**Background**

A consumer brand sells a snap-together lunar exploration kit for children of eight and up, made under contract. The kit's small vehicles run on a removable miniature pack. The kit needs a solar-powered space station that charges this pack, stores it and is a toy in its own right.

**Goals**

- Charge the pack to at least 2.2 V within 3 minutes in full sun, or within 10 seconds from replaceable household cells.
- The solar face can be aimed square at the sun, from overhead down to 40° above the horizon, in any compass direction. It stays where it is left.
- The pack stows on board, and two fingers can take it out.
- It reads at once as a space station with wings and engines. Some of it moves by hand, and it rolls when pushed.
- It survives being picked up by one wing tip.
- A family builds it without wet glue or soldering. No push exceeds 80 N.

**Constraints**

- Volume: 100,000 a year.
- Size with the solar face stowed: at most 260 mm across the wings, 150 mm long and 120 mm high. Mass: at most 130 g with cells.
- The pack is fixed by the vehicles: 1 F, never above 3 V, 0.3 ohm. Its body is 8.2 x 7.7 x 11.5 mm with a notch in each flank. Behind it is a grip 12.4 mm wide and 7.6 mm long, with a keyed two-pole socket at 2.5 mm pitch.
- A coin or clip across any contact must do no harm.
- Toy safety standards apply (EN 71, ASTM F963, IEC 62115). Cells are reached only with a tool, and no fastener comes away loose.
- Used indoors and on dry ground outdoors.
- This is a low-price toy, so cost weighs heavily.
- The maker is a general toy factory with a toolroom, plastics and decorating shops, hand assembly and packing. Local suppliers provide metal parts, electronics, rubber, textiles and print.

The designer's answer:

**What the pack asks of the two supplies**

Charging 1 F to 2.2 V takes 2.2 C. In 3 minutes that is 12 mA on average. I choose a 30 x 32 mm epoxy solar cell that gives 25 mA and 3 V open circuit behind its own diode: 2.2 C / 0.025 A = 88 s. The rest of the 3 minutes covers haze and the fall in current near 3 V.

Silicon gains about 0.3% per kelvin of cooling. With the cell at 5 °C, 20 K below its rating, it would take the pack to 3 V x 1.06 = 3.2 V. So a shunt limiter with a 1.24 V reference is potted in the cell's epoxy and holds it to 1.24 V x (1 + 13/10) = 2.85 V, or 2.96 V with 4% of scatter. It sits ahead of the diode, where it cannot drain a stowed pack. The diode is a Schottky type that drops at most 0.4 V: with 2.2 V in the pack the cell stands at 2.6 V, and the limiter takes no current from the charge yet. But full sun heats the cell: 30 K above its rating it has only 3 V x 0.91 = 2.7 V, so its current falls early.

Household cells have 10 s. A lithium coin cell, with some 10 ohm inside, has a time constant of over 10 s with 1 F, so it falls short. Two AA cells would work, but at about 23 g each they take the station from 108 g to 131 g, over the limit. Two AAA cells in series weigh 23 g together and give 3 V.

A 1N4001 diode in the minus lead keeps fresh cells, at 3.2 V, from taking the pack above 3 V. It also stops a full pack from feeding weak cells. A resettable fuse (0.4 A hold, 0.8 A trip, 0.7 ohm) handles a coin across the port. The first current is about (3.0 - 0.8) V / (0.7 + 0.3 + 0.3) ohm = 1.7 A. It decays with a time constant of 1.3 s, so it is below the trip current after about a second. The pack reaches 2.2 V in about 5 s and then creeps toward 2.4 V.

**Where the solar cell goes**

The wings look like the natural place. But a wing can only twist about its own axis, so the whole station would have to be turned to the sun, and live wires would have to cross a joint that turns without end. The wings therefore carry a moulded cell pattern and give no current. The real cell sits on a mast in the middle, where it can turn all round.

**A ball for direction, a hinge for height**

A sun 40° up needs 50° of tilt. One ball joint could do everything, but not at this size. A 7.6 mm ball on a 5 mm neck loses 41° of its underside to the neck (arcsin 2.5/3.8). Another 50° of tilt puts the cup's lip at 91°, past the equator, and the ball falls out. So the ball gives only 12° each way and turns without end. Its cup reaches down to 53° from the axis. A hinge at the front of the head adds 0 to 60°, ended by hidden teeth.

Both joints must hold by friction. The panel with its cell weighs about 9 g and acts at most 22 mm from the hinge: 0.009 x 9.81 x 22 = 2 mN m. A 2.5 x 1 mm O-ring round the 3 mm pin should hold about 13 mN m, or 5 with the thinnest ring. The whole head, 14 g at up to 23 mm, asks 3 mN m of the ball. A 6 x 1 mm O-ring in the ball's groove should hold about 20. These friction figures are estimates.

The pack stows under the panel, in a compartment between the head's two halves. Its 7.6 mm grip stands free at both sides behind the walls, where two fingers take it.

**Cells low, hull split level**

The two cells lie side by side just above the keel, with their axes 18 mm above the floor. Lengthwise, their hatch is 25 mm wide and fits the keel, which is about 31 mm wide there. Across, it would need some 53 mm and run out over the keel's edges.

The hull is a saucer 105 mm across, split level at 28 mm. A split from nose to tail would run through both the mast's socket and the battery hatch. The level seam leaves both whole and traps the tail connector by its flange.

Three wheels of 9 mm always stand firmly. The rear pair sits where the dish is still only 12 mm up, so its lugs stay short. The price is an overhang: the tail port reaches 43 mm behind the rear axle, and a press of under 1 N there tips the station back.

**Wings that twist and carry the weight**

Lifting 130 g by a wing tip puts 1.3 N on a lever of 68 mm at the 4.4 mm stem: 88 N mm / 8.4 mm³ = 10.5 MPa. The plate just beyond its root spar sees about the same. If the fingers hold the station level, the plate bends most beside them, 105 mm from the hull's middle: 1.3 N x 105 mm = 137 N mm, and over the 4.8 mm³ of plate and thin spar that is 29 MPa. ABS yields near 40 MPa.

A stem held only by springing prongs would bend them. So a solid 4.6 mm shank in a guide 9 mm long takes the bending, and two prongs further in provide friction and retention. They stand 0.3 mm wider than their seat, with barbs behind it. The mast's foot is held the same way at 7 mm, though its shank is hollow.

**Pushes a family can manage**

A plain press fit is too sensitive to moulding scatter. Each peg's hole is 0.1 mm clear, with three narrow crush ribs that are 0.1 mm tight. I estimate 15 N a peg, so the upper shell with its four posts needs 4 x 15 = 60 N.

**One plastic, many cavities**

All mouldings are ABS. It is tough enough for the prongs, cheap and easy to colour. At 100,000 a year, injection moulding is the clear choice. It asks for walls of about 1.4 mm, draft, and side cores at the wing sockets, trim holes, axle seats and hinge eyes.

The contacts are 0.3 mm brass C260, stamped and nickel-plated. The minus springs are coiled from 0.45 mm wire, and the foam pad under the solar cell is die-cut. Bought in are the solar cell with its limiter and plug, tail connector, pack, fuse, diode, O-rings, screws and AAA cells.

**Two short wire runs**

The solar leads are 56 mm long. They turn back under the cell in a loop of 3.6 mm radius, which pays out as the panel opens. With the plug in the stowed pack and the panel fully open they need about 52 mm, so little is spare. The second pair runs from the fuse and diode on the battery contacts to the tail port. Plug and port are keyed with the same polarity. Pulling the pack off is the only switch.

**Building it and changing cells**

The factory solders springs, fuse and diode to the bare contacts, and the port wires to fuse and diode, then clips the contacts on the case, so no heat reaches the plastic. At home the order is wheels, case and port, two case screws, upper shell, nose trim, pods and wings. The head closes round ball and hinge ring, takes the panel and goes into the deck with the mast. Solar cell, pack and AAA cells follow.

The cells are changed from below. The cover's screw has a 1.5 mm waist in a 1.8 mm hole, so its 2.2 mm thread cannot drop out. The case is screwed to the lower shell and keeps the cells shut in even if the upper shell is forced off.

**Check against the brief**

- Solar charge in 3 minutes: 88 s by calculation with a cool cell; to be tested. For a hot one it isn't shown: the sum must be redone with the supplier's figure for its current at 2.6 V.
- Cell charge in 10 s: about 5 s by calculation with cells at 3.0 V; to be tested. Missed with part-used ones: at 1.4 V each the charge ends at 2.8 - 0.6 = 2.2 V. A regulator with less drop, set below 3 V and blocking backward current, must replace the diode before release.
- Aiming: met, 60° of tilt against 50°, all round. Staying put is to be tested, above all with the thinnest hinge ring.
- Stowing the pack: met, with a compartment 8.4 x 8.0 mm for the 8.2 x 7.7 mm body, and the 12.4 mm grip behind walls 11 mm across. The detent should let go at about 4 N; to be tested.
- Looks and hand movement: met. Rolling: met on smooth floors, as the 2 mm axles turn in 2.2 mm seats; to be tested on the ground outdoors, as the wheels' lugs clear it by only 2 mm. The station also rolls when the pack is pushed on the tail port, so the child must hold it.
- Lift by a wing tip: 10.5 to 29 MPa by calculation. The plate beside the fingers, the join of stem and plate and the barbs' hold are to be tested.
- Build: no wet glue or soldering at home, met. The 60 N push and the snaps of wings and mast are to be tested.
- Size: met, at 235 mm span, about 134 mm long with the solar plug hanging out behind, and 104 mm high with the panel shut.
- Mass: met by estimate, 108 g with cells. A sum over the pieces may come nearer 116 g.
- Pack never above 3 V: met from alkaline AAA cells in a normal charge, at 3.2 - 0.6 = 2.6 V. Lithium AAA cells fit too and start near 3.6 V, which can take the pack past 3 V, so the regulator must cover them. On a pack left plugged in for hours the diode's drop shrinks, so that is to be tested with fresh cells. From the solar cell it is 2.96 V by calculation, where the bare cell would reach 3.2 V at 5 °C. That rests on the 4% of scatter, so the tolerances of reference and divider must be fixed in the order. Cold, bright days and the 3-minute charge with the limiter are to be tested. The diode in the cell circuit also costs about 0.6 V of charge.
- Short circuit: the fuse guards the port, and the solar plug gives only 25 mA; to be tested. Nothing here limits a short across the pack's own socket, but its 0.5 x 1 F x (3 V)² = 4.5 J would warm a 0.5 g steel clip by only 4.5 / (0.5 x 0.46) = 20 K. The spark where the clip touches is to be tested.
- Toy standards: tool-only access and captive screw are met; the rest is to be tested.
- Cost: not costed; parts, moulds and hand assembly must be priced before tooling starts. The shells are not meant to be reopened, so a broken tail lead cannot easily be repaired.

design.py (build123d, millimetres) builds the pieces and their assembly, and ends with product, the parts list, where each made piece names the folder of its shop programs. Its other words: bodies: what moves as one, the first standing still; joins: how the copies of a body hold; joints: a tree, each at 0 in the pose drawn; holds_by: the pair that keeps a setting, or hand, or load; flexible: thin and springy; stops: copies that meet at the end of a range; rolls: how it runs on the floor; cables: drawn only; order: each copy with the way it comes from, and how far; show: about six seconds of the product at work; along: threaded on before the wire is fixed; yearly: how many are made in a year; spec: the ratings, loads, sizes and flows of such a product; turn: leaves its place by turning; drives: what moves each axis; tools: tool points with their payload. Part 1 of 2:

FILE: design.py
"""Solar space station of a 3-in-1 lunar kit: a snap-together charging dock without a motor."""
from functools import cache
from math import cos, radians, sin, tan

from build123d import *


# ---------------------------------------------------------------- mouldings in general
WALL = 1.4
DRAFT, RIB_DRAFT = 1.0, 0.6
RELIEF = 0.45  # height of the raised hull plates
BLEND = 0.8  # radius of the hull's soft edges
PEG_PLAY, CRUSH = 0.1, 0.1  # a peg's hole is this much wider than the peg, and this much narrower over its three crush ribs
CRUSH_L, CRUSH_W, CRUSH_FLANK = 1.2, 0.15, 15  # the ribs' crests, which alone grip: a peg goes in with about 15 N
PRELOAD, PRONG_SEAT, PRONG_SLIT = 0.3, 1.6, 1.2  # the prongs of a swivel stand this much wider than their seat, and bear on this length
BARB, BARB_L = 0.3, 2.4
BARB_PLAY = 0.3  # end play between a barb and the back of its seat, so that it always springs out
PLAY = 0.2
LEAD_IN = 0.4
LAND = 3  # the length over which a peg is guided, without draft
RIB = 1.0

# ---------------------------------------------------------------- saucer, as (radius, height)
SEAM = 28
HULL_R = 52.5
DOME_RIM = [(HULL_R, SEAM), (52.4, 31.2)]
DOME = [(50.2, 33.8), (49.3, 36.6), (47, 39.8), (43.5, 42.3), (37, 44.5), (26, 45.5)]
DISH_RIM = [(HULL_R, SEAM)]
DISH = [(52.4, 24.6), (51.4, 20.8), (48.4, 16.8), (44, 14.1), (37, 12.2), (26, 11.4)]
BLISTER_Y = -6.3
BLISTER = [(28.4, 42), (26.2, 47.6), (22.3, 51.3), (17, 53.4), (8, 54.3)]
# Raised plates: inner and outer radius, then first and last bearing on each (0 at the wing, -90 at the nose).
DOME_PLATES = [(31, 45.6, -54, -26, -50, -26), (30, 45.6, -24, 0, -24, 3), (45, 48.7, -55, -39, -51, -41),
               (48.2, 49.6, -78, -64, -78, -63), (48.4, 49.6, -28, -14, -29, -14), (48.1, 49.6, 13, 27, 14, 29)]
DISH_PLATES = [(42, 48.5, -66, -22, -68, -18), (42, 48.5, -12, 26, -14, 22), (42, 48.5, 32, 58, 28, 62),
               (48, 49.8, -54, -37, -51, -39), (48, 49.8, -10, 20, -8, 18), (48, 49.8, 37, 56, 39, 54)]
BLISTER_PLATES = [[(13, -20), (20.6, -19.2), (21.7, -10), (21.5, -2), (19.5, 6), (13, 8)]]
BLISTER_PADS = [(25, 30, -32, -13, -32, -13), (25, 30, 1, 30, 1, 30)]  # round the blister's foot, about its middle
BLISTER_PAD_H, BLISTER_PAD_Z = 0.9, 47.9
KNOB_AT, KNOB_R, KNOB_Z = (33.5, 7), 3.2, 46.2

# ---------------------------------------------------------------- spine and keel, as (y, height)
NOSE_Y, TAIL_Y = -55, 54.8
NOSE_HALF, TAIL_HALF = 12.5, 18.8
SIDE_DRAFT = 1.5
SPINE = [(NOSE_Y, SEAM), (-54.5, 35), (-50.6, 41.8), (-43.5, 47.2), (-35, 51.2), (-22, 54.6), (-8, 56.1), (12, 56.3), (31, 55.4),
         (49.6, 53.8), (53.6, 46.6), (TAIL_Y, SEAM)]
SPINE_CURVE = (1, 10)  # these points lie on one curve
SPINE_BEVEL = (3.0, [0.7, 0.7, 1.0, 1.2, 1.5, 1.7, 1.7, 1.7, 1.6, 1.0, 0.5, 0.4])
KEEL_Z = 10.2
KEEL = [(NOSE_Y, SEAM), (-54.5, 14.2), (-53.4, 12.6), (-44, 10.9), (-33, KEEL_Z), (38, KEEL_Z), (52.6, 12.9), (TAIL_Y, SEAM)]
KEEL_BEVEL, KEEL_CORNER = (1.0, [0.7] * 7 + [0.4]), 1.5
HOOD = [(0, -48.6), (6.5, -48.6), (8, -51), (20, -51), (20, -35.5), (0, -35.5)]
STRIP_PADS = [(-25.5, -11), (-0.5, 14)]  # on the spine's bevels
STRIP_X = 12
# Turrets: middle of the top, radius there, slope of the flank, forward lean, half length of the side pads.
FRONT_TURRET = ((0, -33.6, 53.5), 6.1, 38, 15, 2.6)
TOP_TURRET = ((0, -4, 59.6), 7.1, 36, 0, 3)
DECK = ((0, 34.5, 58.8), 13.8, 20, 0, 8)
TURRET_H, TURRET_DISH, TURRET_LAND = 7, 0.3, 0.9
PAD_DROP, PAD_OUT = 1.6, 0.7
TAIL_PLATE = [(7.1, SEAM), (18, SEAM), (17.8, 36.6), (9.3, 36.6), (7.1, 33)]
TAIL_PLATE_Y = 55.3
BEZEL_HALF, BEZEL_UP, BEZEL_DOWN, BEZEL_Y = 7.1, 5, 3.6, 56.2

# ---------------------------------------------------------------- seam: lip, posts and trim pegs
LIP_R, LIP_H, LIP_ROOT_Z = 50.9, 1.5, 18
LIP_ARC = (-37, 40)
POST_PIN_D, POST_PIN_L = 2.6, LAND + LEAD_IN
POST_D, POST_RIB_SPAN = 5.2, 4.6
POST_GAP = 0.15  # the posts' shoulders stand clear, so that the seam shuts first
POST_Z, POST_H, POST_FLOOR_Z, SOCKET_H = 24.9, 34, 15, 16
POSTS = [(30, -28), (11, 45)]
CASE_POST, CASE_POST_Z = (18.5, 7), 23.5
TRIM_PEG_D, TRIM_PEG_X, TRIM_PEG_L = 2.6, (17.5, 28.5), 4
TAB_W, TAB_R, TAB_H = 5.6, 48.7, 2.7

BUTTON_D, BUTTON_FACE_D, BUTTON_H, BUTTON_RIM = 15.2, 11, 2.6, 1.0
BUTTON_PEG_D, BUTTON_PEG_L, BUTTON_TAB_W, BUTTON_TAB_T = 3.6, 4.4, 7, 2.4
BAR_X, BAR_H, BAR_R, BAR_END_X = 13, 9.6, 54.5, 34.6
CLASP_H, CLASP_R, CLASP_END_X = 10.6, 55.2, 23
CATCH_H, CATCH_R, CATCH_END_X = 4.6, 54.95, 26.6
BAR_Z = SEAM + 0.2

# ---------------------------------------------------------------- wings
WING_Z, WING_SEAT_X = 39.3, 48
WING_DROOP = 3.2  # moulded in at the plate's root, as side cores draw level
WING_ROOT_X, WING_TIP_X = 53.5, 117.5
WING_W, WING_T, WING_CORNER = 29.6, 1.4, 2
WING_RIBS, WING_RIB_PITCH, WING_RIB_H = 5, 12.6, 1.2
GRID_L, GRID_W, GRID_CELLS, GRID_ROWS = 56, 25, 26, 2
GRID_LINE, GRID_DEPTH = 0.5, 0.15  # the cells of the wings are a moulded relief, and give no current
STEM_D = 4.4
WING_SWIVEL = (4.6, 9, 9)  # diameter, length of the solid shank that takes the wing's bending, length of the prongs up to their seat
WING_COLLAR = (5.6, 0.5, 1.5)  # diameter, length, length with its cone
ROOT_SPAR = (20, 3.2, 1.45)  # carries the stem on under the plate
WING_MOUTH_D = 6.2
SHOULDER_X, SHOULDER_TOP, SHOULDER_R, SHOULDER_FLANK = 50, 45, 5.2, 24
SOCKET_W = 7.8

# ---------------------------------------------------------------- engine pods, as (radius, y)
POD_X, POD_Z = 30.6, 43.6
POD_NOSE = [(0, 22), (4.2, 23.2), (7.4, 26), (9.4, 30)]
POD_BARREL = [(9.9, 30.5), (10.9, 36.5), (11.3, 42), (11.2, 46.6)]
POD_BAND_R, POD_BAND_Y, POD_RIBS, POD_RIB_H = 10.75, (46.9, 50.8), 20, 0.35
POD_RIB_W, POD_RIB_FLANK = 2.7, 50
POD_COWL = [(11, 51.1), (10.2, 55), (9, 58)]
POD_LIP = [(8.1, 58.8), (7.2, 58.1)]
POD_ROOM = [(0, 23.3), (3.7, 24.4), (6.4, 26.8), (8.3, 30.8), (9.5, 36.6), (9.7, 42), (9.4, 48), (8.8, 53.4)]
POD_LINE_W, POD_LINE_DEPTH, POD_LINE_FORK = 1.1, 0.4, 3
FAN_Y, FAN_T, FAN_R, FAN_MOUTH_R = 55.4, 1.2, 7.7, 7
FAN_BLADES, FAN_RINGS, FAN_HUB_R, FAN_RELIEF = 8, (3.1, 4.7, 6.3), 1.5, 0.4
FAN_RING_W, FAN_BLADE_W = 0.7, (0.5, 1.4)
POD_PIN_D, POD_PIN_L, POD_PIN_Y, POD_BOSS_D = 2.2, LAND + LEAD_IN, (32, 48), 4.4
POD_PEG_D, POD_PEG_Y, POD_PEG_Z = 2.6, (28.5, 35.5), 29
FAIRING = [(0, 12.5), (5.5, 14.3), (9.4, 18.5), (11.4, 24), (11.9, 30)]
FAIRING_X, FAIRING_Z = 28, 37.2

# ---------------------------------------------------------------- wheels
WHEEL_D, WHEEL_T = 9, 3
NOSE_WHEEL, REAR_WHEEL = (0, -36.7), (31.7, 19.5)
AXLE_D, AXLE_L, AXLE_MOUTH = 2, 8.4, 1.7
FORK_GAP, FORK_T, FORK_W, FORK_FOOT = 3.6, 1.2, 8, 2
FORK_BOSS_T, FORK_BOSS_W = 2.1, 5.4
FORK_SLIT = (1.3, 5.6)  # lets the jaws spring

# ---------------------------------------------------------------- mast and head
MAST_Y, MAST_SEAT_Z, MAST_D = 12, 57.8, 9.6
MAST_RING_D = 13.4
MAST_SHOULDER_Z, MAST_NECK_D, MAST_BLEND = 70.3, 5, 6
MAST_SWIVEL = (7, 6, 11.5)
MAST_CORE = (4, 1.8)
BALL_Z, BALL_D, BALL_MOUTH, BALL_TILT, BALL_SLIT = 79.5, 7.6, 53, 12, (1, 6)
# Friction O-rings: a 6 x 1 is stretched into a groove round the ball, and a 2.5 x 1 lies in a gland of the left knuckle
BALL_RING_BORE, HINGE_RING_BORE, RING_CORD, GLAND_W = 6, 2.5, 1, 1.4
BALL_GROOVE_D, HINGE_GLAND_D = 6.1, 4.5
COLLAR_D, COLLAR_Z, COLLAR_SLIT = 10.6, 76.4, (2, 1.8)
HINGE_Y, HINGE_Z, HINGE_R, HINGE_OPEN = -2.6, 86.7, 4, 60
HINGE_PIN_D, HINGE_PIN_L = 3, 15
FOOT_Z, FOOT_T, FOOT_HALF, FOOT_END_Y = 80, 2.4, 8.6, 9
CHEEK_HALF, CHEEK_TOP, CHEEK_SLOT, CHEEK_SLOT_Z = 2.9, 94.4, 1.8, 88
HUB_HALF = 4.85  # the inner part of each hinge eye belongs to the knuckle, clear of the side cores
BOX_HALF, BOX_Y, BOX_SLOPE = 5.5, (3.8, 20.8), 2
KNUCKLE_PEGS, KNUCKLE_PEG_D, KNUCKLE_PEG_L = [(2.5, 81.7), (18.3, 82.3)], 2, 3
FOOT_BOSS_D = 4.2
# The mini battery's case holds a 6.3 x 12 supercapacitor; its ribbed head, with the socket, stands free behind the compartment's walls
BATTERY_SIZE, BATTERY_AT = (8.2, 11.5, 7.7), (0, 5.3, 88.5)  # at the middle of its front end
BATTERY_HEAD, GRIP_RIBS, GRIP_RIB_D, GRIP_PITCH = (11.4, 7.6), 3, 1, 2.6
BOX_FLOOR_Z, BOX_MOUTH_Y = BATTERY_AT[2] - BATTERY_SIZE[2] / 2 - 0.08, BATTERY_AT[1] + BATTERY_SIZE[1] - PLAY
LATCH_L, LATCH_CUT = 11, 1.2
DETENT_Y, DETENT_DEPTH, DETENT_RAMP = 15.3, 0.35, 28

TRAY_Z, TRAY_HALF, TRAY_Y = 95.2, 17, (-4.5, 34.6)
TRAY_RISE, RAIL_T, RAIL_CORNER = 0.7, 1.6, 1.6
ARCH_FOOT, ARCH_HALF, ARCH_Z = 5, 3, 98.8
BED_Z = ARCH_Z + WALL
RAIL = [(-4.5, TRAY_Z), (-4, 101), (3.2, 103.9), (9, 103.7), (10, 102.5), (19, 102), (26, 102.8), (30.6, 101.6), (33.6, 99), (34.6, 96.6), (34.6, TRAY_Z)]
RAIL_NOTCH = [(4.4, 94), (7.4, 98.4), (24.3, 98.4), (29.4, 94)]
TRAY_RIB_X, TRAY_RIB_T, TRAY_RIB_END = (8.8, 12.3), 1.1, 3.2
TOOTH_Z, TOOTH_HALF = 103.8, 1.6
LEAD_WINDOW = (5.2, 22, 31.4)  # width, from y, to y
LUG_X = (5.05, 8.1)
LUG_ARM_Y = (0.2, 3.3)
STOP_R, STOP_X, STOP_TOOTH = 2.6, 6.8, (268, 308)  # a tooth of the knuckle runs in a notch behind the face of each eye
EAR_X, EAR_Z, EAR_Y = (7.9, 12.2), 85, (1.2, 5.8, 11.4)
EAR_POCKET = (1.6, 3.8)
SPONGE_SIZE, SPONGE_Y, SPONGE_CORNER = (26, 18, 1), 12, 1
CELL_SIZE, CELL_Y = (30, 32, 2.8), 17
CELL_Z = BED_Z + SPONGE_SIZE[2]

# ---------------------------------------------------------------- two-pole connectors, 2.5 mm pitch
PLUG_W, PLUG_H, POLE_PITCH = 7.8, 3.6, 2.5
PLUS, MINUS = -1, 1  # the side of x on which each pole lies in plug and port, which face +y with the key bevels down
SOCKET_PLUS, SOCKET_MINUS = -PLUS, -MINUS  # the mini battery's socket faces +y too, and mates turned round, so its poles are mirrored
PLUG_L, PORT_L, PLUG_KEY, PLUG_DEPTH = 10.6, 13.4, 0.9, 4
PLUG_LIP = (8.8, 1, 4.4)
PORT_END_Y = 62.6
PORT_Y = PORT_END_Y - PORT_L
PORT_FLANGE, PORT_FLANGE_Y, PORT_GUSSET = (10.6, 5.6, 1.2), 52.2, 3.5
PLUG_AT, PLUG_POSE = (2.2, 66, 83.5), (-8, -10, 0)
WIRE_D, WIRE_SAG = 1.2, (0.8, 48, 89)
BIGHT_R = 3 * WIRE_D  # a bight under the solar cell pays out when the panel opens with its plug in the stowed mini battery

# ---------------------------------------------------------------- battery case for two IEC LR03 (AAA) cells
AAA_D, AAA_L, AAA_PIP_D, AAA_PIP_L = 10.3, 44.3, 3.7, 1.2
AAA_PITCH = 11.2
CASE_Z, CASE_Y = KEEL_Z + 2 * WALL, CASE_POST[1]
CASE_ROOM = (22.4, 49.9, CASE_POST_Z - CASE_Z)
EAR_D, EAR_SKIRT = 8, 1.6
AAA_Z = 18.1
CONTACT_T, CONTACT_R, CONTACT_Z = 0.3, 0.4, CASE_Z + 0.05
CONTACT_IN, CONTACT_OUT, CONTACT_CORNER = 8.3, 6.5, 0.8
CONTACT_GRIP = 0.04
DIMPLE_D, DIMPLE_H = 2.2, 0.6  # meets a cell's plus pip, or centres a spring
TAG_L, SOLDER_HOLE_D, SOLDER_HOLE_Y = 5, 1, 4.2  # a terminal's solder tag stands off the wall
TERMINAL_W, BRIDGE_W = 6, AAA_PITCH + 6
SPRING_D, SPRING_WIRE, SPRING_COILS, SPRING_FREE = 4.4, 0.45, 4, 6.5
SPRING_L = CASE_ROOM[1] + CONTACT_GRIP - 2 * CONTACT_T - DIMPLE_H - AAA_L
COVER_HALF, COVER_Y = 12.3, (-19, 34.6)
TONGUE_W, TONGUE_L, TONGUE_T, TONGUE_PLAY = 4.6, 2, 1.25, 0.15
COVER_RIB_L, COVER_CORNER = 36, 1.5
CASE_DIVIDER = (2.2, 37, 2.6)
GUARD_X, GUARD_PROUD = AAA_PITCH / 2 + 4, 0.5  # a rib beside each plus contact keeps a reversed cell off it
SCREW_D, SCREW_PITCH, SCREW_PILOT, SCREW_HEAD = 2.2, 0.8, 1.7, (4.2, 1.8)  # ST2.2 tapping screws
CASE_SCREW_L = 6.5
# The cover's screw is captive: its thread is driven through a tight hole, in which its waist then turns free.
SCREW_Y, SCREW_L, WAIST_D, WAIST_L, CAPTIVE_HOLE = -25.6, 12, 1.5, 6.8, 1.8
CUP_D, CUP_BORE, CUP_DEPTH, CUP_FLOOR = 7.2, 4.8, 1.9, 1.2
FUSE_D, FUSE_T, FUSE_PITCH, FUSE_LEADS = 7.4, 3, 5.1, (8, 5.5)
DIODE_D, DIODE_L, DIODE_LEADS = 2.7, 5.2, (7, 5)  # DO-41
LEAD_D, LEAD_THROUGH = 0.8, 1.5

UP = (Align.CENTER, Align.CENTER, Align.MIN)
DOWN = (Align.CENTER, Align.CENTER, Align.MAX)
WHEEL_PLACES = [NOSE_WHEEL, REAR_WHEEL, (-REAR_WHEEL[0], REAR_WHEEL[1])]
HEAD_BALL = (0, MAST_Y, BALL_Z)


def lean(height, angle=DRAFT):
    return height * tan(radians(angle))


def polar(radius, angle, centre=(0, 0)):
    return (centre[0] + radius * cos(radians(angle)), centre[1] + radius * sin(radians(angle)))


def both_sides(places):
    return [(side * x, *rest) for x, *rest in places for side in (1, -1)]


def shifted(points, by):
    """The same line of points, moved to its left by one distance, or by one for each point."""
    line = [Vector(*p) for p in points]
    normals = [Vector(a.Y - b.Y, b.X - a.X).normalized() for a, b in zip(line, line[1:])]
    mitres = [(a + b) / (1 + a.dot(b)) for a, b in zip([normals[0], *normals], [*normals, normals[-1]])]
    distances = by if isinstance(by, list) else [by] * len(line)
    return [tuple(p + m * d)[:2] for p, m, d in zip(line, mitres, distances)]


def prism(outline, plane, amount, taper=0, both=False, soft=(), radius=0):
    """soft: the corners of the outline that are rounded."""
    with BuildPart() as body:
        with BuildSketch(plane) as face:
            with BuildLine():
                Polyline(*outline, close=True)
            make_face()
            if soft:
                fillet([face.vertices().sort_by_distance(corner)[0] for corner in soft], radius)
        extrude(amount=amount, dir=plane.z_dir, taper=taper, both=both)
    return body.part


def rod(start, way, diameter, length, end_diameter=None, lead_in=0):
    """A round peg, post or core pin."""
    end_r = (end_diameter or diameter) / 2
    tip = [(end_r, length - lead_in), (end_r - lead_in, length)] if lead_in else [(end_r, length)]
    with BuildPart() as body:
        with BuildSketch(Plane.XZ):
            Polygon((0, 0), (diameter / 2, 0), *tip, (0, length), align=None)
        revolve(axis=Axis.Z)
    return Plane(start, z_dir=way) * body.part


def crush_hole(mouth, way, peg_d, length, ribs):
    """A hole that clears its peg, with three narrow ribs between two depths, whose crests the peg crushes."""
    crest, root = CRUSH_W / 2, CRUSH_W / 2 + lean(LEAD_IN, CRUSH_FLANK)
    with BuildPart() as body:
        Cylinder((peg_d + PEG_PLAY) / 2, length, align=UP, rotation=(0, 0, 60))
        with BuildSketch(Plane.XY.offset(ribs[0])):
            with PolarLocations((peg_d - CRUSH - PEG_PLAY) / 2, 3):
                Polygon((0, crest), (0, -crest), (LEAD_IN, -root), (LEAD_IN, root), align=None)
            Circle((peg_d - CRUSH) / 2, mode=Mode.SUBTRACT)
        extrude(amount=ribs[1] - ribs[0], mode=Mode.SUBTRACT)
    return Plane(mouth, z_dir=way) * body.part


def bore(mouth, way, peg_d, depth):
    """A blind hole for a peg: lead-in, a plain length that guides it, crush ribs, then cored on with draft."""
    land, core_d = LEAD_IN + LAND + PLAY, peg_d - CRUSH - 0.1
    with BuildPart() as body:
        add(crush_hole((0, 0, 0), (0, 0, 1), peg_d, land, (LAND - CRUSH_L, land)))
        add(rod((0, 0, 0), (0, 0, 1), peg_d + 2 * LEAD_IN, LEAD_IN + CRUSH, core_d))
        add(rod((0, 0, land), (0, 0, 1), core_d, depth - land, core_d - 2 * lean(depth - land, 1.5)))
    return Plane(mouth, z_dir=way) * body.part


def through_bore(mouth, way, peg_d, depth, ribs=CRUSH_L):
    """The same for a core pin that comes from the far side: it widens behind its ribs."""
    core_d = peg_d + PLAY
    with BuildPart() as body:
        add(crush_hole((0, 0, 0), (0, 0, 1), peg_d, LAND, (0, ribs)))
        add(rod((0, 0, LAND), (0, 0, 1), core_d, depth - LAND, core_d + 2 * lean(depth - LAND, 1.5)))
    return Plane(mouth, z_dir=way) * body.part


def slit(end, width, depth):
    """A springing slit along y, cut along z from the end of a peg, this deep."""
    with BuildPart() as body:
        with BuildSketch(Plane.XZ):
            with Locations((0, end)):
                SlotOverall(2 * depth, width, rotation=90)
        extrude(amount=MAST_D / 2, both=True, taper=-DRAFT)
    return body.part


def shank_r(swivel, depth):
    return swivel[0] / 2 - lean(depth, RIB_DRAFT)


def socket_depth(swivel):
    return swivel[1] + swivel[2] + PRONG_SEAT


def swivel_peg(swivel):
    """It points down from z = 0: a solid shank, then two long prongs that spring along x.
    Land and barb are oval, so that only their crowns touch the seat, and the barb's square ledge springs out behind it."""
    _, solid, prong = swivel
    seat, end = solid + prong, socket_depth(swivel) + BARB_PLAY
    land, across = shank_r(swivel, seat) + (PLAY + PRELOAD) / 2, shank_r(swivel, end) - 0.15
    rounds = [(depth, shank_r(swivel, depth), shank_r(swivel, depth)) for depth in (0, solid)]
    ovals = [(seat - 1, shank_r(swivel, seat - 1), across), (seat, land, across), (end, land, across), (end + 0.02, land + BARB, across),
             (end + 0.4, land + BARB, across), (end + BARB_L, across - 0.1, across - 0.3)]
    with BuildPart() as peg:
        for depth, *radii in rounds + ovals:
            with BuildSketch(Plane.XY.offset(-depth)):
                Ellipse(*radii)
        loft(ruled=True)
        add(slit(-end - BARB_L, PRONG_SLIT, end + BARB_L - solid), mode=Mode.SUBTRACT)
    return peg.part


def swivel_socket(swivel):
    """Half the section of its bore as (radius, depth), from the lead-in to just behind the seat."""
    end, lead_in = socket_depth(swivel) + 0.5, LEAD_IN * 0.75
    mouth_r, end_r = (shank_r(swivel, depth) + PLAY / 2 for depth in (lead_in, end))
    return [(mouth_r + lead_in, 0), (mouth_r, lead_in), (end_r, end), (0, end)]


def block(centre, width, length, height, taper=DRAFT):
    """A drafted block that grows from the middle of its base, downward if its height is negative."""
    with BuildPart() as body:
        with BuildSketch(Plane.XY.offset(centre[2])):
            with Locations(centre[:2]):
                Rectangle(width, length)
        with BuildSketch(Plane.XY.offset(centre[2] + height)):
            with Locations(centre[:2]):
                Rectangle(width - 2 * lean(abs(height), taper), length - 2 * lean(abs(height), taper))
        loft()
    return body.part


# ================================================================ bodies of the hull; inset gives the room inside
@cache
def saucer(side, inset=0):
    """The dome (side 1) or the dish (side -1). An inset body reaches past the seam."""
    rim, curve = (DOME_RIM, DOME) if side > 0 else (DISH_RIM, DISH)
    points = shifted(rim + curve + [(0, curve[-1][1])], side * inset)
    base = SEAM - side * (inset > 0)
    with BuildPart() as body:
        with BuildSketch(Plane.XZ):
            with BuildLine():
                Polyline(points[-2], (0, points[-1][1]), (0, base), (points[0][0], base), *points[1:len(rim) + 1])
                Spline(*points[len(rim):-1])
            make_face()
        revolve(axis=Axis.Z)
    return body.part.rotate(Axis.Z, 90)


@cache
def blister(inset=0):
    points = shifted(BLISTER + [(0, BLISTER[-1][1])], inset)
    base = BLISTER[0][1] - 2 - inset
    with BuildPart() as body:
        with BuildSketch(Plane.XZ):
            with BuildLine():
                Polyline(points[-2], (0, points[-1][1]), (0, base), (points[0][0] + 0.2, base), points[0])
                Spline(*points[:-1])
            make_face()
        revolve(axis=Axis.Z)
    return body.part.rotate(Axis.Z, 90).translate((0, BLISTER_Y, 0))


def half_width(y, z):
    """Spine and keel widen toward the tail and lean in from the seam."""
    return NOSE_HALF + (TAIL_HALF - NOSE_HALF) * (y - NOSE_Y) / (TAIL_Y - NOSE_Y) - lean(abs(z - SEAM), SIDE_DRAFT)


def spine_section(side, inset, hand, edge, bevelled=True):
    """The side view of spine or keel, on a flank (edge) or at the inner edge of its bevel."""
    profile, (bevel, drops) = (SPINE, SPINE_BEVEL) if side > 0 else (KEEL, KEEL_BEVEL)
    base = SEAM - side * (inset > 0)
    points = shifted(profile, [-side * (inset + drop * edge * bevelled) for drop in drops])
    points[0], points[-1] = (points[0][0], base), (points[-1][0], base)
    flank = lambda y, z: half_width(y, SEAM) - lean(side * (z - SEAM), SIDE_DRAFT) - inset - bevel * (not edge)
    points = [(hand * flank(y, z), y, z) for y, z in points]
    with BuildLine() as outline:
        if side > 0:
            first, last = SPINE_CURVE
            Spline(*points[first:last])
            Polyline(*points[last - 1:], *points[:first + 1])
        else:
            Polyline(*points, close=True)
    return Face(outline.wire())


@cache
def spine(side, inset=0):
    """The spine (side 1) or the keel's inside (side -1): its side view, lofted across through the bevels."""
    sections = [spine_section(side, inset, hand, edge) for hand, edge in ((-1, True), (-1, False), (1, False), (1, True))]
    with BuildPart() as body:
        loft(sections, ruled=True)
    return body.part


def keel():
    """The keel's outside, rounded on every edge below the seam."""
    flanks = [spine_section(-1, 0, hand, True, bevelled=False) for hand in (-1, 1)]
    with BuildPart() as body:
        loft(flanks, ruled=True)
        fillet([edge for edge in body.edges() if edge.center().Z < SEAM - 1], KEEL_CORNER)
    return body.part


@cache
def turret(size, inset=0):
    top, radius, flank, tilt, pad = size
    place = Location(top, (tilt, 0, 0))
    top_r = radius - inset * 0.7
    with BuildPart() as body:
        with Locations((0, 0, -inset - TURRET_DISH * (inset > 0))):
            Cone(top_r + lean(TURRET_H, flank), top_r, TURRET_H, align=DOWN, rotation=(0, 0, 90))
        if not inset:
            fillet(body.edges().filter_by(GeomType.CIRCLE).sort_by(Axis.Z)[-1], BLEND)
            pad_r = radius + lean(PAD_DROP, flank) + PAD_OUT
            with BuildPart(mode=Mode.PRIVATE) as pads:
                with Locations((0, 0, -PAD_DROP)):
                    Cone(pad_r + lean(TURRET_H - 2, flank), pad_r, TURRET_H - 2, align=DOWN, rotation=(0, 0, 90))
                add(block((0, 0, -TURRET_H), 6 * radius, 2 * pad + 2 * lean(TURRET_H - 2, tilt + 3), TURRET_H, tilt + 3), mode=Mode.INTERSECT)
            add(pads.part)
            Cone(radius - TURRET_LAND - TURRET_DISH, radius - TURRET_LAND, TURRET_DISH, align=DOWN, mode=Mode.SUBTRACT)
    return place * body.part


@cache
def fairing(inset=0):
    """The hump that the nose of a pod sinks into."""
    points = shifted([(-FAIRING[1][0], FAIRING[1][1])] + FAIRING, inset)[1:]
    end = FAIRING[-1][1] - inset
    with BuildPart() as body:
        with BuildSketch() as plan:
            with BuildLine():
                Spline((0, points[0][1]), *points[1:-1], (points[-1][0], end), tangents=[(1, 0), (0, 1)])
                Polyline((points[-1][0], end), (points[-1][0] - 4, end + 6), (0, end + 6), (0, points[0][1]))
            make_face()
        revolve(axis=Axis.Y, revolution_arc=-180)
        if not inset:
            extrude(plan.sketch, amount=4, dir=(0, 0, -1))
    return body.part.translate((FAIRING_X, 0, FAIRING_Z - inset * 0.2))


@cache
def trough(grow=0):
    """The bed of a pod, open upward."""
    gap = PLAY + 0.1 + grow
    outline = [POD_NOSE[0], POD_NOSE[1], POD_NOSE[2], *POD_BARREL, (POD_BARREL[-1][0], TAIL_Y + 6)]
    points = shifted([(-outline[1][0], outline[1][1])] + outline, -gap)[1:]
    points[0] = (0, points[0][1])
    with BuildPart() as body:
        with BuildSketch():
            with BuildLine():
                Spline(*points[:-1], tangents=[(1, 0), (0, 1)])
                Polyline(points[-2], points[-1], (0, points[-1][1]), points[0])
            make_face()
        revolve(axis=Axis.Y, revolution_arc=180)
        for z, wider in ((-0.6, 0.1), (14, 0.1 + lean(14.6))):
            rim = shifted([(-points[1][0], points[1][1])] + points, -wider)[1:]
            rim[0], rim[-1] = (0, rim[0][1]), (rim[-1][0], rim[-1][1] + 1)
            with BuildSketch(Plane.XY.offset(z)):
                with BuildLine():
                    Spline(*rim[:-1], tangents=[(1, 0), (0, 1)])
                    Polyline(rim[-2], rim[-1], (0, rim[-1][1]))
                    mirror(about=Plane.YZ)
                make_face()
        loft()
    return body.part.translate((POD_X, 0, POD_Z))


@cache
def shoulder():
    """The arch on the dome that takes a wing's stem."""
    centre = (0, SHOULDER_TOP - SHOULDER_R)
    spring = polar(SHOULDER_R, SHOULDER_FLANK, centre)
    foot = (spring[0] + lean(spring[1] - DOME[0][1] + 1, SHOULDER_FLANK), DOME[0][1] - 1)
    with BuildPart() as body:
        with BuildSketch(Plane.YZ.offset(SHOULDER_X + 1)):
            with BuildLine():
                ThreePointArc(spring, (0, SHOULDER_TOP), (-spring[0], spring[1]))
                Polyline((-spring[0], spring[1]), (-foot[0], foot[1]), foot, spring)
            make_face()
        extrude(amount=18, dir=(-1, 0, 0))
        split(bisect_by=Plane((SHOULDER_X, 0, WING_Z), z_dir=(-cos(radians(3)), 0, -sin(radians(3)))))
        fillet(body.faces().sort_by(Axis.X)[-1].edges().sort_by(Axis.Z)[1:], BLEND)
        add(rod((0, 0, SEAM), (0, 0, 1), 2 * HULL_R - 1.6, 20, 2 * HULL_R - 2.6), mode=Mode.INTERSECT)
    return body.part


def plates(sectors, outlines, z):
    """Cookie cutters for the raised plates, on both sides."""
    with BuildPart() as body:
        with BuildSketch(Plane.XY.offset(z)):
            for inner, outer, a0, a1, b0, b1 in sectors:
                with BuildLine():
                    ThreePointArc(polar(inner, a0), polar(inner, (a0 + a1) / 2), polar(inner, a1))
                    Line(polar(inner, a1), polar(outer, b1))
                    ThreePointArc(polar(outer, b1), polar(outer, (b0 + b1) / 2), polar(outer, b0))
                    Line(polar(outer, b0), polar(inner, a0))
                make_face()
            for outline in outlines:
                with BuildLine():
                    Polyline(*outline, close=True)
                make_face()
            mirror(about=Plane.YZ)
        extrude(amount=SEAM, dir=(0, 0, 1))
    return body.part


def mirrored(body):
    return [body, body.mirror(Plane.YZ)]


def tail_block(outline, face_y):
    """A pad on the tail wall, with draft on its face."""
    side = 1 if max(z for _, z in outline) > SEAM else -1
    with BuildPart() as body:
        corners = [(-x, z) for x, z in outline]
        add(prism(corners, Plane((0, TAIL_Y - 1.2, 0), x_dir=(-1, 0, 0), z_dir=(0, 1, 0)), 4, soft=corners[2:], radius=1.5 * BLEND))
        split(bisect_by=Plane((0, face_y, SEAM), z_dir=(0, -cos(radians(3)), -side * sin(radians(3)))))
    return body.part


def bezel(height):
    top = BEZEL_HALF - lean(abs(height), 4)
    return tail_block([(-BEZEL_HALF - 0.1, SEAM), (BEZEL_HALF + 0.1, SEAM), (top, SEAM + height), (-top, SEAM + height)], BEZEL_Y)


def port_notch(side):
    return block((0, TAIL_Y, SEAM), PLUG_W + PLAY + 0.1, 10, side * (PLUG_H + PLAY) / 2)


def trim_hole(x, y, peg_d, outside):
    """The hole of a trim peg, from some way outside the hull; its ribs lie in the tab behind the wall."""
    length = outside + TRIM_PEG_L + LAND
    return crush_hole((x, y - outside, SEAM), (0, 1, 0), peg_d, length, (outside + TRIM_PEG_L - CRUSH_L, length))


def trim_pegs():
    """Where each peg of the nose trim crosses the hull: x, y of the outer face, diameter."""
    bars = [(x, -(HULL_R ** 2 - x ** 2) ** 0.5, TRIM_PEG_D) for x in TRIM_PEG_X]
    return [(0, NOSE_Y, BUTTON_PEG_D), *both_sides(bars)]


@cache
def upper_room(inset):
    with BuildPart() as room:
        add([saucer(1, inset), blister(inset), spine(1, inset)])
        add(mirrored(fairing(inset) & saucer_plan(inset + 6)))
        for size in (TOP_TURRET, DECK):
            add(turret(size, inset) & spine_plan(inset + 0.3))
        add(mirrored(trough(inset)), mode=Mode.SUBTRACT)
    return room.part


def saucer_plan(inset):
    return rod((0, 0, SEAM), (0, 0, 1), 2 * (HULL_R - inset), 40, 2 * (HULL_R - inset) - 2)


def spine_plan(inset):
    corners = [(hand * (half_width(y, SEAM) - inset), y) for hand, y in ((1, NOSE_Y), (1, TAIL_Y - 2 - inset), (-1, TAIL_Y - 2 - inset), (-1, NOSE_Y))]
    return prism(corners, Plane.XY.offset(SEAM), 40, SIDE_DRAFT)


def wing_place(side):
    """Its origin is on the floor of the socket's mouth, and its x runs out along the stem."""
    return Pos(side * WING_SEAT_X, 0, WING_Z) * Rot(Z=90 - side * 90)


def wing_socket():
    """What the side core leaves: a wide mouth and the guide in the shoulder, and the prongs' seat in a rib further in."""
    mouth = WING_MOUTH_D / 2
    with BuildPart() as body:
        with BuildSketch():
            Polygon((6, 0), (6, mouth + 0.1), (0, mouth - 0.1), *[(-depth, r) for r, depth in swivel_socket(WING_SWIVEL)], align=None)
        revolve(axis=Axis.X)
    return wing_place(1) * body.part


def mast_socket():
    with BuildPart() as body:
        with BuildSketch(Plane.XZ):
            Polygon((0, 0), *[(r, -depth) for r, depth in swivel_socket(MAST_SWIVEL)], align=None)
        revolve(axis=Axis.Z)
    return body.part.translate((0, MAST_Y, MAST_SEAT_Z))


def make_upper_shell():
    with BuildPart() as skin:
        add(saucer(1))
        add(saucer(1, -RELIEF) & plates(DOME_PLATES, [], DOME[0][1] + 0.5))
        add(blister())
        add(blister(-RELIEF) & plates([], BLISTER_PLATES, BLISTER[0][1]))
        add(blister(-BLISTER_PAD_H) & plates(BLISTER_PADS, [], BLISTER_PAD_Z - SEAM).translate((0, BLISTER_Y, 0)))
        add(mirrored(shoulder()))
        add(mirrored(fairing() & saucer_plan(3)))
        for x, y in both_sides([KNOB_AT]):
            add(rod((x, y, KNOB_Z - 3), (0, 0, 1), 2 * KNOB_R + 2, 3, 2 * KNOB_R))
            add(rod((x, y, KNOB_Z), (0, 0, 1), KNOB_R + 0.6, 0.6, KNOB_R))
        add(spine(1))
        pads = [[(STRIP_X, a), (20, a), (20, b), (STRIP_X, b)] for a, b in STRIP_PADS]
        add(spine(1, -RELIEF) & plates([], [HOOD], SEAM + 1))
        add(spine(1, -RELIEF / 2) & plates([], pads, BLISTER[1][1] + 2))
        add([turret(size) & spine_plan(0.3) for size in (FRONT_TURRET, TOP_TURRET, DECK)])
        add(rod((0, MAST_Y, MAST_SEAT_Z - 3), (0, 0, 1), MAST_RING_D + 1, 3, MAST_RING_D - 0.6))
        add(mirrored(tail_block(TAIL_PLATE, TAIL_PLATE_Y)))
        add(bezel(BEZEL_UP))
        add(mirrored(trough()), mode=Mode.SUBTRACT)

    # posts, sockets and ribs
    with BuildPart() as posts:
        for x, y in both_sides(POSTS):
            add(rod((x, y, POST_Z), (0, 0, 1), POST_PIN_D, POST_H, POST_PIN_D + 2 * lean(POST_H, RIB_DRAFT)))
            add(block((x, y, POST_Z + POST_GAP), POST_RIB_SPAN, RIB, POST_H, -RIB_DRAFT))
            add(block((x, y, POST_Z + POST_GAP), RIB, POST_RIB_SPAN, POST_H, -RIB_DRAFT))
            add(rod((x, y, POST_Z), (0, 0, -1), POST_PIN_D, POST_PIN_L, lead_in=LEAD_IN))
        add(upper_room(WALL / 2) + block((0, 0, SEAM + 0.5), 2 * HULL_R, 2 * HULL_R, -SEAM), mode=Mode.INTERSECT)
    with BuildPart() as fittings:
        tube_d, tube_l = MAST_SWIVEL[0] + PLAY + 2 * WALL, socket_depth(MAST_SWIVEL)
        add(rod((0, MAST_Y, MAST_SEAT_Z - tube_l), (0, 0, 1), tube_d - 2 * lean(tube_l), tube_l, tube_d))
        guide_l = SHOULDER_X - WING_SEAT_X + WING_SWIVEL[1]
        seat_x, seat_t = WING_SEAT_X - socket_depth(WING_SWIVEL) + PRONG_SEAT / 2, PRONG_SEAT - 2 * lean(SOCKET_W / 2)
        for side in (1, -1):
            for x, length in ((SHOULDER_X - guide_l / 2, guide_l - 0.1), (seat_x, seat_t)):
                add(block((side * x, 0, WING_Z - SOCKET_W / 2), length, SOCKET_W, 12, -DRAFT))
            for y in POD_PEG_Y:
                add(rod((side * POD_X, y, POD_PEG_Z), (0, 0, 1), POST_D, 9, POST_D + 0.3))

    with BuildPart() as shell:
        add(skin.part)
        add(upper_room(WALL) - fittings.part, mode=Mode.SUBTRACT)
        add(posts.part)
        add(mast_socket(), mode=Mode.SUBTRACT)
        add(mirrored(wing_socket()), mode=Mode.SUBTRACT)
        for side in (1, -1):
            for y in POD_PEG_Y:
                add(through_bore((side * POD_X, y, POD_PEG_Z), (0, 0, 1), POD_PEG_D, 12, LEAD_IN + CRUSH_L), mode=Mode.SUBTRACT)
        for x, y, d in trim_pegs():
            add(rod((x, y - 3, SEAM), (0, 1, 0), d + PLAY, 7), mode=Mode.SUBTRACT)
        add(port_notch(1), mode=Mode.SUBTRACT)
    return shell.part


# ================================================================ lower shell
def axle_keyhole():
    """The seat of a stub axle, with the narrow mouth that it snaps through."""
    axle_z = WHEEL_D / 2
    mouth = [(AXLE_MOUTH / 2, axle_z), (AXLE_MOUTH / 2, axle_z - 1), (AXLE_D / 2 + LEAD_IN, FORK_FOOT - PLAY)]
    with BuildPart() as keyhole:
        with BuildSketch(Plane.YZ):
            with Locations((0, axle_z)):
                Circle((AXLE_D + PLAY) / 2)
            Polygon(*mouth[::-1], *[(-y, z) for y, z in mouth], align=None)
        extrude(amount=AXLE_L / 2 + 1, both=True)
    return keyhole.part


def fork_cheek():
    """One of the two sprung lugs that take a wheel's stub axle."""
    axle_z, top = WHEEL_D / 2, DISH[3][1] + 1
    with BuildPart() as cheek:
        for thick, wide, foot in ((FORK_T, FORK_W, FORK_FOOT), (FORK_BOSS_T, FORK_BOSS_W, FORK_FOOT + 0.3)):
            with BuildPart() as lug:
                add(block((FORK_GAP / 2 + thick / 2, 0, foot), thick, wide, top - foot, -RIB_DRAFT))
                fillet(lug.edges().filter_by(Axis.X).group_by(Axis.Z)[0], wide / 3)
        add(axle_keyhole(), mode=Mode.SUBTRACT)
        add(block((2, 0, axle_z), 8, *FORK_SLIT), mode=Mode.SUBTRACT)
    return cheek.part


def cover_outline(grow, z, height):
    with BuildPart() as body:
        with BuildSketch(Plane.XY.offset(z)):
            with Locations((0, sum(COVER_Y) / 2)):
                RectangleRounded(2 * (COVER_HALF + grow), COVER_Y[1] - COVER_Y[0] + 2 * grow, COVER_CORNER + grow)
            with Locations((0, SCREW_Y + 3)):
                SlotCenterToCenter(6, CUP_D + 2 * grow, rotation=90)
        extrude(amount=height)
    return body.part


@cache
def lower_room(inset):
    with BuildPart() as room:
        add([saucer(-1, inset), spine(-1, inset)])
    return room.part


def lip_section(inner, height):
    """A rim that grows out of the dish's wall and stands inside the upper shell."""
    top, wall_r = SEAM + height, LIP_R + WALL / 2
    return [(inner - lean(top - LIP_ROOT_Z), LIP_ROOT_Z), (wall_r - PLAY, DISH[1][1] + 0.5), (wall_r, SEAM), (LIP_R, SEAM), (LIP_R - 0.1, top), (inner, top)]


def tongue_slot():
    return block((0, COVER_Y[1] + 0.5, KEEL_Z + WALL), TONGUE_W + 3 * PLAY, 3 * TONGUE_L + 1.4, 2, 0)


def make_lower_shell():
    with BuildPart() as skin:
        add(saucer(-1))
        add(saucer(-1, -RELIEF * 0.7) & plates(DISH_PLATES, [], -5))
        add(keel())
        add(bezel(-BEZEL_DOWN))
        for x, y in WHEEL_PLACES:
            with Locations((x, y, 0)):
                add(mirrored(fork_cheek()))

    # lip, sockets, tabs and the frame of the battery hatch
    with BuildPart() as fittings:
        for x, y in both_sides(POSTS):
            add(rod((x, y, POST_Z), (0, 0, -1), POST_D, SOCKET_H, POST_D + 2 * lean(SOCKET_H, RIB_DRAFT)))
        for x, y in both_sides([CASE_POST]):
            add(rod((x, y, CASE_POST_Z - SOCKET_H), (0, 0, 1), POST_D + 2 * lean(SOCKET_H, RIB_DRAFT), SOCKET_H, POST_D, LEAD_IN))
        add(block((0, CASE_Y + 0.5, KEEL_Z), 2 * COVER_HALF + 2 * WALL + 0.2, COVER_Y[1] - COVER_Y[0] + 3 * WALL, CASE_Z - KEEL_Z))
        add(rod((0, SCREW_Y, KEEL_Z), (0, 0, 1), CUP_D + 2 * WALL + 0.6, CUP_DEPTH + CUP_FLOOR + WALL, CUP_D + 2 * WALL + 0.2))
        add(rod((0, SCREW_Y, KEEL_Z), (0, 0, 1), 2.5 * SCREW_D, CUP_DEPTH + SCREW_L + 1, 2.2 * SCREW_D))
        rib_y = PORT_FLANGE_Y - PORT_FLANGE[2] / 2 - PLAY - WALL / 2
        add(block((0, rib_y, SEAM), PORT_FLANGE[0] + 2, WALL, KEEL_Z - SEAM, -RIB_DRAFT))
        for x, y in both_sides([(PORT_FLANGE[0] / 2, rib_y - PORT_GUSSET / 2)]):
            add(block((x, y, SEAM - 1), RIB, PORT_GUSSET, KEEL_Z - SEAM, -RIB_DRAFT))

    with BuildPart() as rim:
        with BuildSketch(Plane.XZ):
            Polygon(*lip_section(LIP_R - RIB, LIP_H), align=None)
        revolve(axis=Axis.Z, revolution_arc=LIP_ARC[1] - LIP_ARC[0])
    with BuildPart() as tabs:
        with BuildSketch(Plane.XZ):
            Polygon(*lip_section(TAB_R, TAB_H), align=None)
        revolve(axis=Axis.Z)
        with BuildPart(mode=Mode.INTERSECT):
            for x, y, _ in trim_pegs()[1:]:
                add(block((x, y, LIP_ROOT_Z - 1), TAB_W + 0.5, 3 * TAB_W, SEAM - LIP_ROOT_Z + TAB_H + 2))

    with BuildPart() as shell:
        add(skin.part)
        add(lower_room(WALL) - fittings.part, mode=Mode.SUBTRACT)
        add(mirrored(rim.part.rotate(Axis.Z, LIP_ARC[0])))
        add(tabs.part)
        tab_y = NOSE_Y + WALL + PLAY
        add(block((0, tab_y + 0.6, SEAM), BUTTON_TAB_W, BUTTON_TAB_T + 1.2, KEEL[1][1] - 0.6 - SEAM, -RIB_DRAFT) & lower_room(WALL / 2))
        add(block((0, tab_y + BUTTON_TAB_T / 2, SEAM), BUTTON_TAB_W, BUTTON_TAB_T, BUTTON_PEG_D / 2 + WALL))
        for x, y, d in trim_pegs():
            add(trim_hole(x, y, d, LAND), mode=Mode.SUBTRACT)
        for x, y in both_sides(POSTS):
            add(bore((x, y, POST_Z), (0, 0, -1), POST_PIN_D, POST_Z - POST_FLOOR_Z), mode=Mode.SUBTRACT)
        for x, y in both_sides([CASE_POST]):
            add(rod((x, y, CASE_POST_Z), (0, 0, -1), SCREW_PILOT, CASE_POST_Z - POST_FLOOR_Z), mode=Mode.SUBTRACT)
            add(rod((x, y, CASE_POST_Z), (0, 0, -1), SCREW_D + PLAY, LEAD_IN, SCREW_PILOT - 0.1), mode=Mode.SUBTRACT)
        add(port_notch(-1), mode=Mode.SUBTRACT)
        add(block((0, rib_y, SEAM), PLUG_W + PLAY + 0.1, 3, -(PLUG_H + PLAY) / 2), mode=Mode.SUBTRACT)
        add(cover_outline(PLAY, KEEL_Z - 1, 1 + WALL), mode=Mode.SUBTRACT)
        add(block((0, CASE_Y, KEEL_Z), CASE_ROOM[0], CASE_ROOM[1], 3, 0), mode=Mode.SUBTRACT)
        add(tongue_slot(), mode=Mode.SUBTRACT)
        add(rod((0, SCREW_Y, KEEL_Z), (0, 0, 1), CUP_D + 2 * PLAY - 0.1, CUP_DEPTH + CUP_FLOOR), mode=Mode.SUBTRACT)
        # the screw's thread leaves the boss and rests in this counterbore before it reaches the cover
        add(rod((0, SCREW_Y, KEEL_Z), (0, 0, 1), SCREW_D + 3 * PLAY, CUP_DEPTH + WAIST_L + PLAY, SCREW_D + 2 * PLAY, LEAD_IN), mode=Mode.SUBTRACT)
        add(rod((0, SCREW_Y, KEEL_Z), (0, 0, 1), SCREW_PILOT, CUP_DEPTH + SCREW_L + 2), mode=Mode.SUBTRACT)
    return shell.part


def make_wheel():
    with BuildPart() as wheel:
        Cylinder(WHEEL_D / 2, WHEEL_T)
        fillet(wheel.edges().filter_by(GeomType.CIRCLE), WHEEL_T * 0.4)
        for way in (1, -1):
            add(rod((0, 0, 0), (0, 0, way), AXLE_D, AXLE_L / 2, lead_in=0.3))
    return wheel.part


# ================================================================ nose trim
def make_nose_button():
    """Its back lies on z = 0."""
    with BuildPart() as button:
        with BuildSketch(Plane.XZ):
            with BuildLine():
                edge, face = (BUTTON_D / 2 - 0.05, BUTTON_RIM), (BUTTON_FACE_D / 2, BUTTON_H)
                Polyline(face, (face[0] - 0.5, BUTTON_H), (face[0] - 0.7, BUTTON_H - 0.2), (0, BUTTON_H - 0.2), (0, 0), (BUTTON_D / 2, 0), edge)
                RadiusArc(edge, face, -4)
            make_face()
        revolve(axis=Axis.Z)
        add(rod((0, 0, 0), (0, 0, -1), BUTTON_PEG_D, BUTTON_PEG_L, lead_in=LEAD_IN))
    return button.part


def bar_layer(radius, height, end_x, corner):
    with BuildPart() as layer:
        with BuildSketch(Plane.XZ.offset(HULL_R + 6)) as front:
            with Locations((BAR_X, BAR_Z)):
                Rectangle(end_x - BAR_X, height, align=(Align.MIN, Align.CENTER))
            fillet(front.vertices().group_by(Axis.X)[-1], corner)
        extrude(amount=-24)
        with BuildPart(mode=Mode.INTERSECT) as ring:
            with BuildSketch(Plane.XZ):
                inner, top, bottom = HULL_R + 0.05, BAR_Z + height / 2 + 0.1, BAR_Z - height / 2 - 0.1
                Polygon((inner, bottom), (radius - 0.7, bottom), (radius, bottom + 0.8), (radius, top - 0.8), (radius - 0.7, top), (inner, top), align=None)
            revolve(axis=Axis.Z)
    return layer.part


def make_right_rim_bar():
    with BuildPart() as bar:
        add(bar_layer(BAR_R, BAR_H, BAR_END_X, BAR_H / 2 - 0.6))
        add(bar_layer(CLASP_R, CLASP_H, CLASP_END_X, 0.5))
        add(bar_layer(CATCH_R, CATCH_H, CATCH_END_X, 0.5))
        for x, y, d in trim_pegs():
            if x > 0:
                add(rod((x, y - 1.1, SEAM), (0, 1, 0), d, TRIM_PEG_L + 1.5, lead_in=LEAD_IN))
    return bar.part


def make_left_rim_bar():
    with BuildPart() as bar:
        add(make_right_rim_bar().mirror(Plane.YZ))
    return bar.part


# ================================================================ wings
def wing_plate():
    """The plate with its cell grid and ribs; its root edge is at x = 0."""
    length = WING_TIP_X - WING_ROOT_X
    with BuildPart() as plate:
        with BuildSketch():
            RectangleRounded(length, WING_W, WING_CORNER)
        extrude(amount=WING_T / 2, both=True)
        fillet(plate.edges().filter_by(Plane.XY), WING_T * 0.35)
        with BuildSketch(Plane.XY.offset(WING_T / 2)):
            with GridLocations(GRID_L / GRID_CELLS, GRID_W / GRID_ROWS, GRID_CELLS, GRID_ROWS):
                Rectangle(GRID_L / GRID_CELLS - GRID_LINE, GRID_W / GRID_ROWS - GRID_LINE)
        extrude(amount=-GRID_DEPTH, mode=Mode.SUBTRACT)
        with GridLocations(WING_RIB_PITCH, 1, WING_RIBS, 1):
            add(block((0, 0, -WING_T / 2), WALL, WING_W - 2, -WING_RIB_H, 10))
        add(block((-1, 0, -WING_T / 2), length - 4, 2, -WING_RIB_H - 0.1, 10))  # spar
        add(block(((ROOT_SPAR[0] - length) / 2 + 0.6, 0, -WING_T / 2), *ROOT_SPAR[:2], -ROOT_SPAR[2], 10))
    return plate.part.translate((length / 2, 0, 0))

def make_wing():
    """The face of the stem's collar is the origin, and the wing reaches along +x."""
    root = WING_ROOT_X - WING_SEAT_X
    with BuildPart() as wing:
        with Locations(Location((root, 0, 0), (0, WING_DROOP, 0))):
            add(wing_plate())
        with BuildSketch():
            collar_d, collar_l, cone_end = WING_COLLAR
            stem = [(root + 1.6, 0), (root + 1.6, STEM_D / 2 - 1), (root + 0.6, STEM_D / 2), (cone_end, STEM_D / 2)]
            Polygon(*stem, (collar_l, collar_d / 2), (0, collar_d / 2), (0, 0), align=None)
        revolve(axis=Axis.X)
        add(Plane.YZ * swivel_peg(WING_SWIVEL))
    return wing.part


# ================================================================ engine pods, about their axis y
@cache
def pod_skin(inset=0):
    nose, barrel = ([(max(r - inset, 0), y) for r, y in curve] for curve in (POD_NOSE, POD_BARREL))
    band = [(POD_BAND_R - inset, y) for y in POD_BAND_Y]
    with BuildPart() as body:
        with BuildSketch():
            with BuildLine():
                Spline(*nose, tangents=[(1, 0), (0.3, 1)])
                Line(nose[-1], barrel[0])
                Spline(*barrel)
                Polyline(barrel[-1], *band, POD_COWL[0])
                ThreePointArc(*POD_COWL)
                ThreePointArc(POD_COWL[-1], *POD_LIP)
                Polyline(POD_LIP[-1], (0, POD_LIP[-1][1]), nose[0])
            make_face()
        revolve(axis=Axis.Y, revolution_arc=-180)
    return body.part


def pod_room():
    """The inside, with the groove that holds the fan."""
    front, back, root = FAN_Y - 0.1, FAN_Y + FAN_T + 0.1, FAN_R + 0.15
    with BuildPart() as body:
        with BuildSketch():
            with BuildLine():
                Spline(*POD_ROOM, tangents=[(1, 0), (-0.15, 1)])
                Polyline(POD_ROOM[-1], (FAN_MOUTH_R - 0.3, front - 1.1), (FAN_MOUTH_R - 0.3, front - 0.05), (root, front), (root, back),
                         (FAN_MOUTH_R, back + 0.05), (POD_LIP[-1][0] + 0.05, POD_LIP[-1][1] + 0.2), (0, POD_LIP[-1][1] + 0.2), POD_ROOM[0])
            make_face()
        revolve(axis=Axis.Y)
    return body.part.rotate(Axis.Y, 90)


def pod_half(pin_d):
    """Half a pod above z = 0, with two posts inside."""
    with BuildPart() as half:
        add(pod_skin())
        with BuildSketch(Plane.XZ.offset(-POD_BAND_Y[0] + 0.2)):
            with PolarLocations(POD_BAND_R - 0.3, POD_RIBS):
                Trapezoid(POD_RIB_W, 0.3 + POD_RIB_H, POD_RIB_FLANK, rotation=-90, align=(Align.CENTER, Align.MIN))
            split(bisect_by=Plane.XZ, keep=Keep.BOTTOM)
        extrude(amount=POD_BAND_Y[0] - POD_BAND_Y[1] - 0.4)
        with BuildPart(mode=Mode.PRIVATE) as posts:
            for y in POD_PIN_Y:
                add(rod((0, y, 0), (0, 0, 1), pin_d, 12, pin_d + 2 * lean(12)))
        add(pod_room() - posts.part, mode=Mode.SUBTRACT)
    return half.part


def make_pod_top():
    front, rear, w, fork = POD_BARREL[0][1], POD_BARREL[-1][1], POD_LINE_W / 2, POD_LINE_FORK
    line = [(fork + 1, front - 0.2), (fork, front + 1.4), (w, front + 1.6), (w, rear - 2.2), (fork, rear - 1.6), (fork + 1, rear + 0.1)]
    with BuildPart() as top:
        add(pod_half(POD_PIN_D + 0.8))
        groove = prism(line + [(-x, y) for x, y in line[::-1]], Plane.XY.offset(8), 5)
        add(groove - pod_skin(POD_LINE_DEPTH), mode=Mode.SUBTRACT)
        for y in POD_PIN_Y:
            add(rod((0, y, 0), (0, 0, -1), POD_PIN_D, POD_PIN_L, lead_in=0.3))
    return top.part


def make_pod_bottom():
    land_z = POD_PEG_Z + LAND - POD_Z
    with BuildPart() as bottom:
        add(pod_half(POD_BOSS_D).mirror(Plane.XY))
        with BuildPart(mode=Mode.PRIVATE) as pegs:
            for y in POD_PEG_Y:
                add(rod((0, y, land_z), (0, 0, -1), POD_PEG_D, LAND, lead_in=LEAD_IN))
                add(rod((0, y, land_z), (0, 0, 1), POD_PEG_D, 5, POD_PEG_D + 2 * lean(5, 1.5)))
            add(pod_skin(0.6).mirror(Plane.XY), mode=Mode.SUBTRACT)
        add(pegs.part)
        for y in POD_PIN_Y:
            add(bore((0, y, 0), (0, 0, -1), POD_PIN_D, 8), mode=Mode.SUBTRACT)
    return bottom.part


def make_pod_fan():
    with BuildPart() as fan:
        Cylinder(FAN_R, FAN_T, align=UP)
        with BuildSketch(Plane.XY.offset(FAN_T)):
            for r in FAN_RINGS[::-1]:
                Circle(r + FAN_RING_W / 2)
                Circle(r - FAN_RING_W / 2, mode=Mode.SUBTRACT)
        extrude(amount=FAN_RELIEF / 2)
        with BuildSketch(Plane.XY.offset(FAN_T)):
            with PolarLocations(0, FAN_BLADES):
                root, tip = (FAN_HUB_R / 3, FAN_BLADE_W[0] / 2), (FAN_RINGS[-1], FAN_BLADE_W[1] / 2)
                Polygon((root[0], -root[1]), (tip[0], -tip[1]), tip, root, align=None)
        extrude(amount=FAN_RELIEF)
        add(rod((0, 0, FAN_T), (0, 0, 1), 2 * FAN_HUB_R, 2 * FAN_RELIEF, lead_in=0.3))
    return fan.part


# ================================================================ mast, in its own frame, and head, in the station's frame
def mast_core():
    """The hollow of the mast, from the slit of its foot up to that of its ball, so that its core pin is held at both ends."""
    foot, shoulder_z, top = -socket_depth(MAST_SWIVEL) - BARB_L - 1, MAST_SHOULDER_Z - MAST_SEAT_Z, BALL_Z - MAST_SEAT_Z - 1
    wide, narrow = (d / 2 for d in MAST_CORE)
    with BuildPart() as body:
        with BuildSketch(Plane.XZ):
            Polygon((0, foot), (wide, foot), (wide - lean(shoulder_z - foot, RIB_DRAFT), shoulder_z), (narrow, shoulder_z + 3),
                    (narrow - lean(top - shoulder_z), top), (0, top), align=None)
        revolve(axis=Axis.Z)
    return body.part
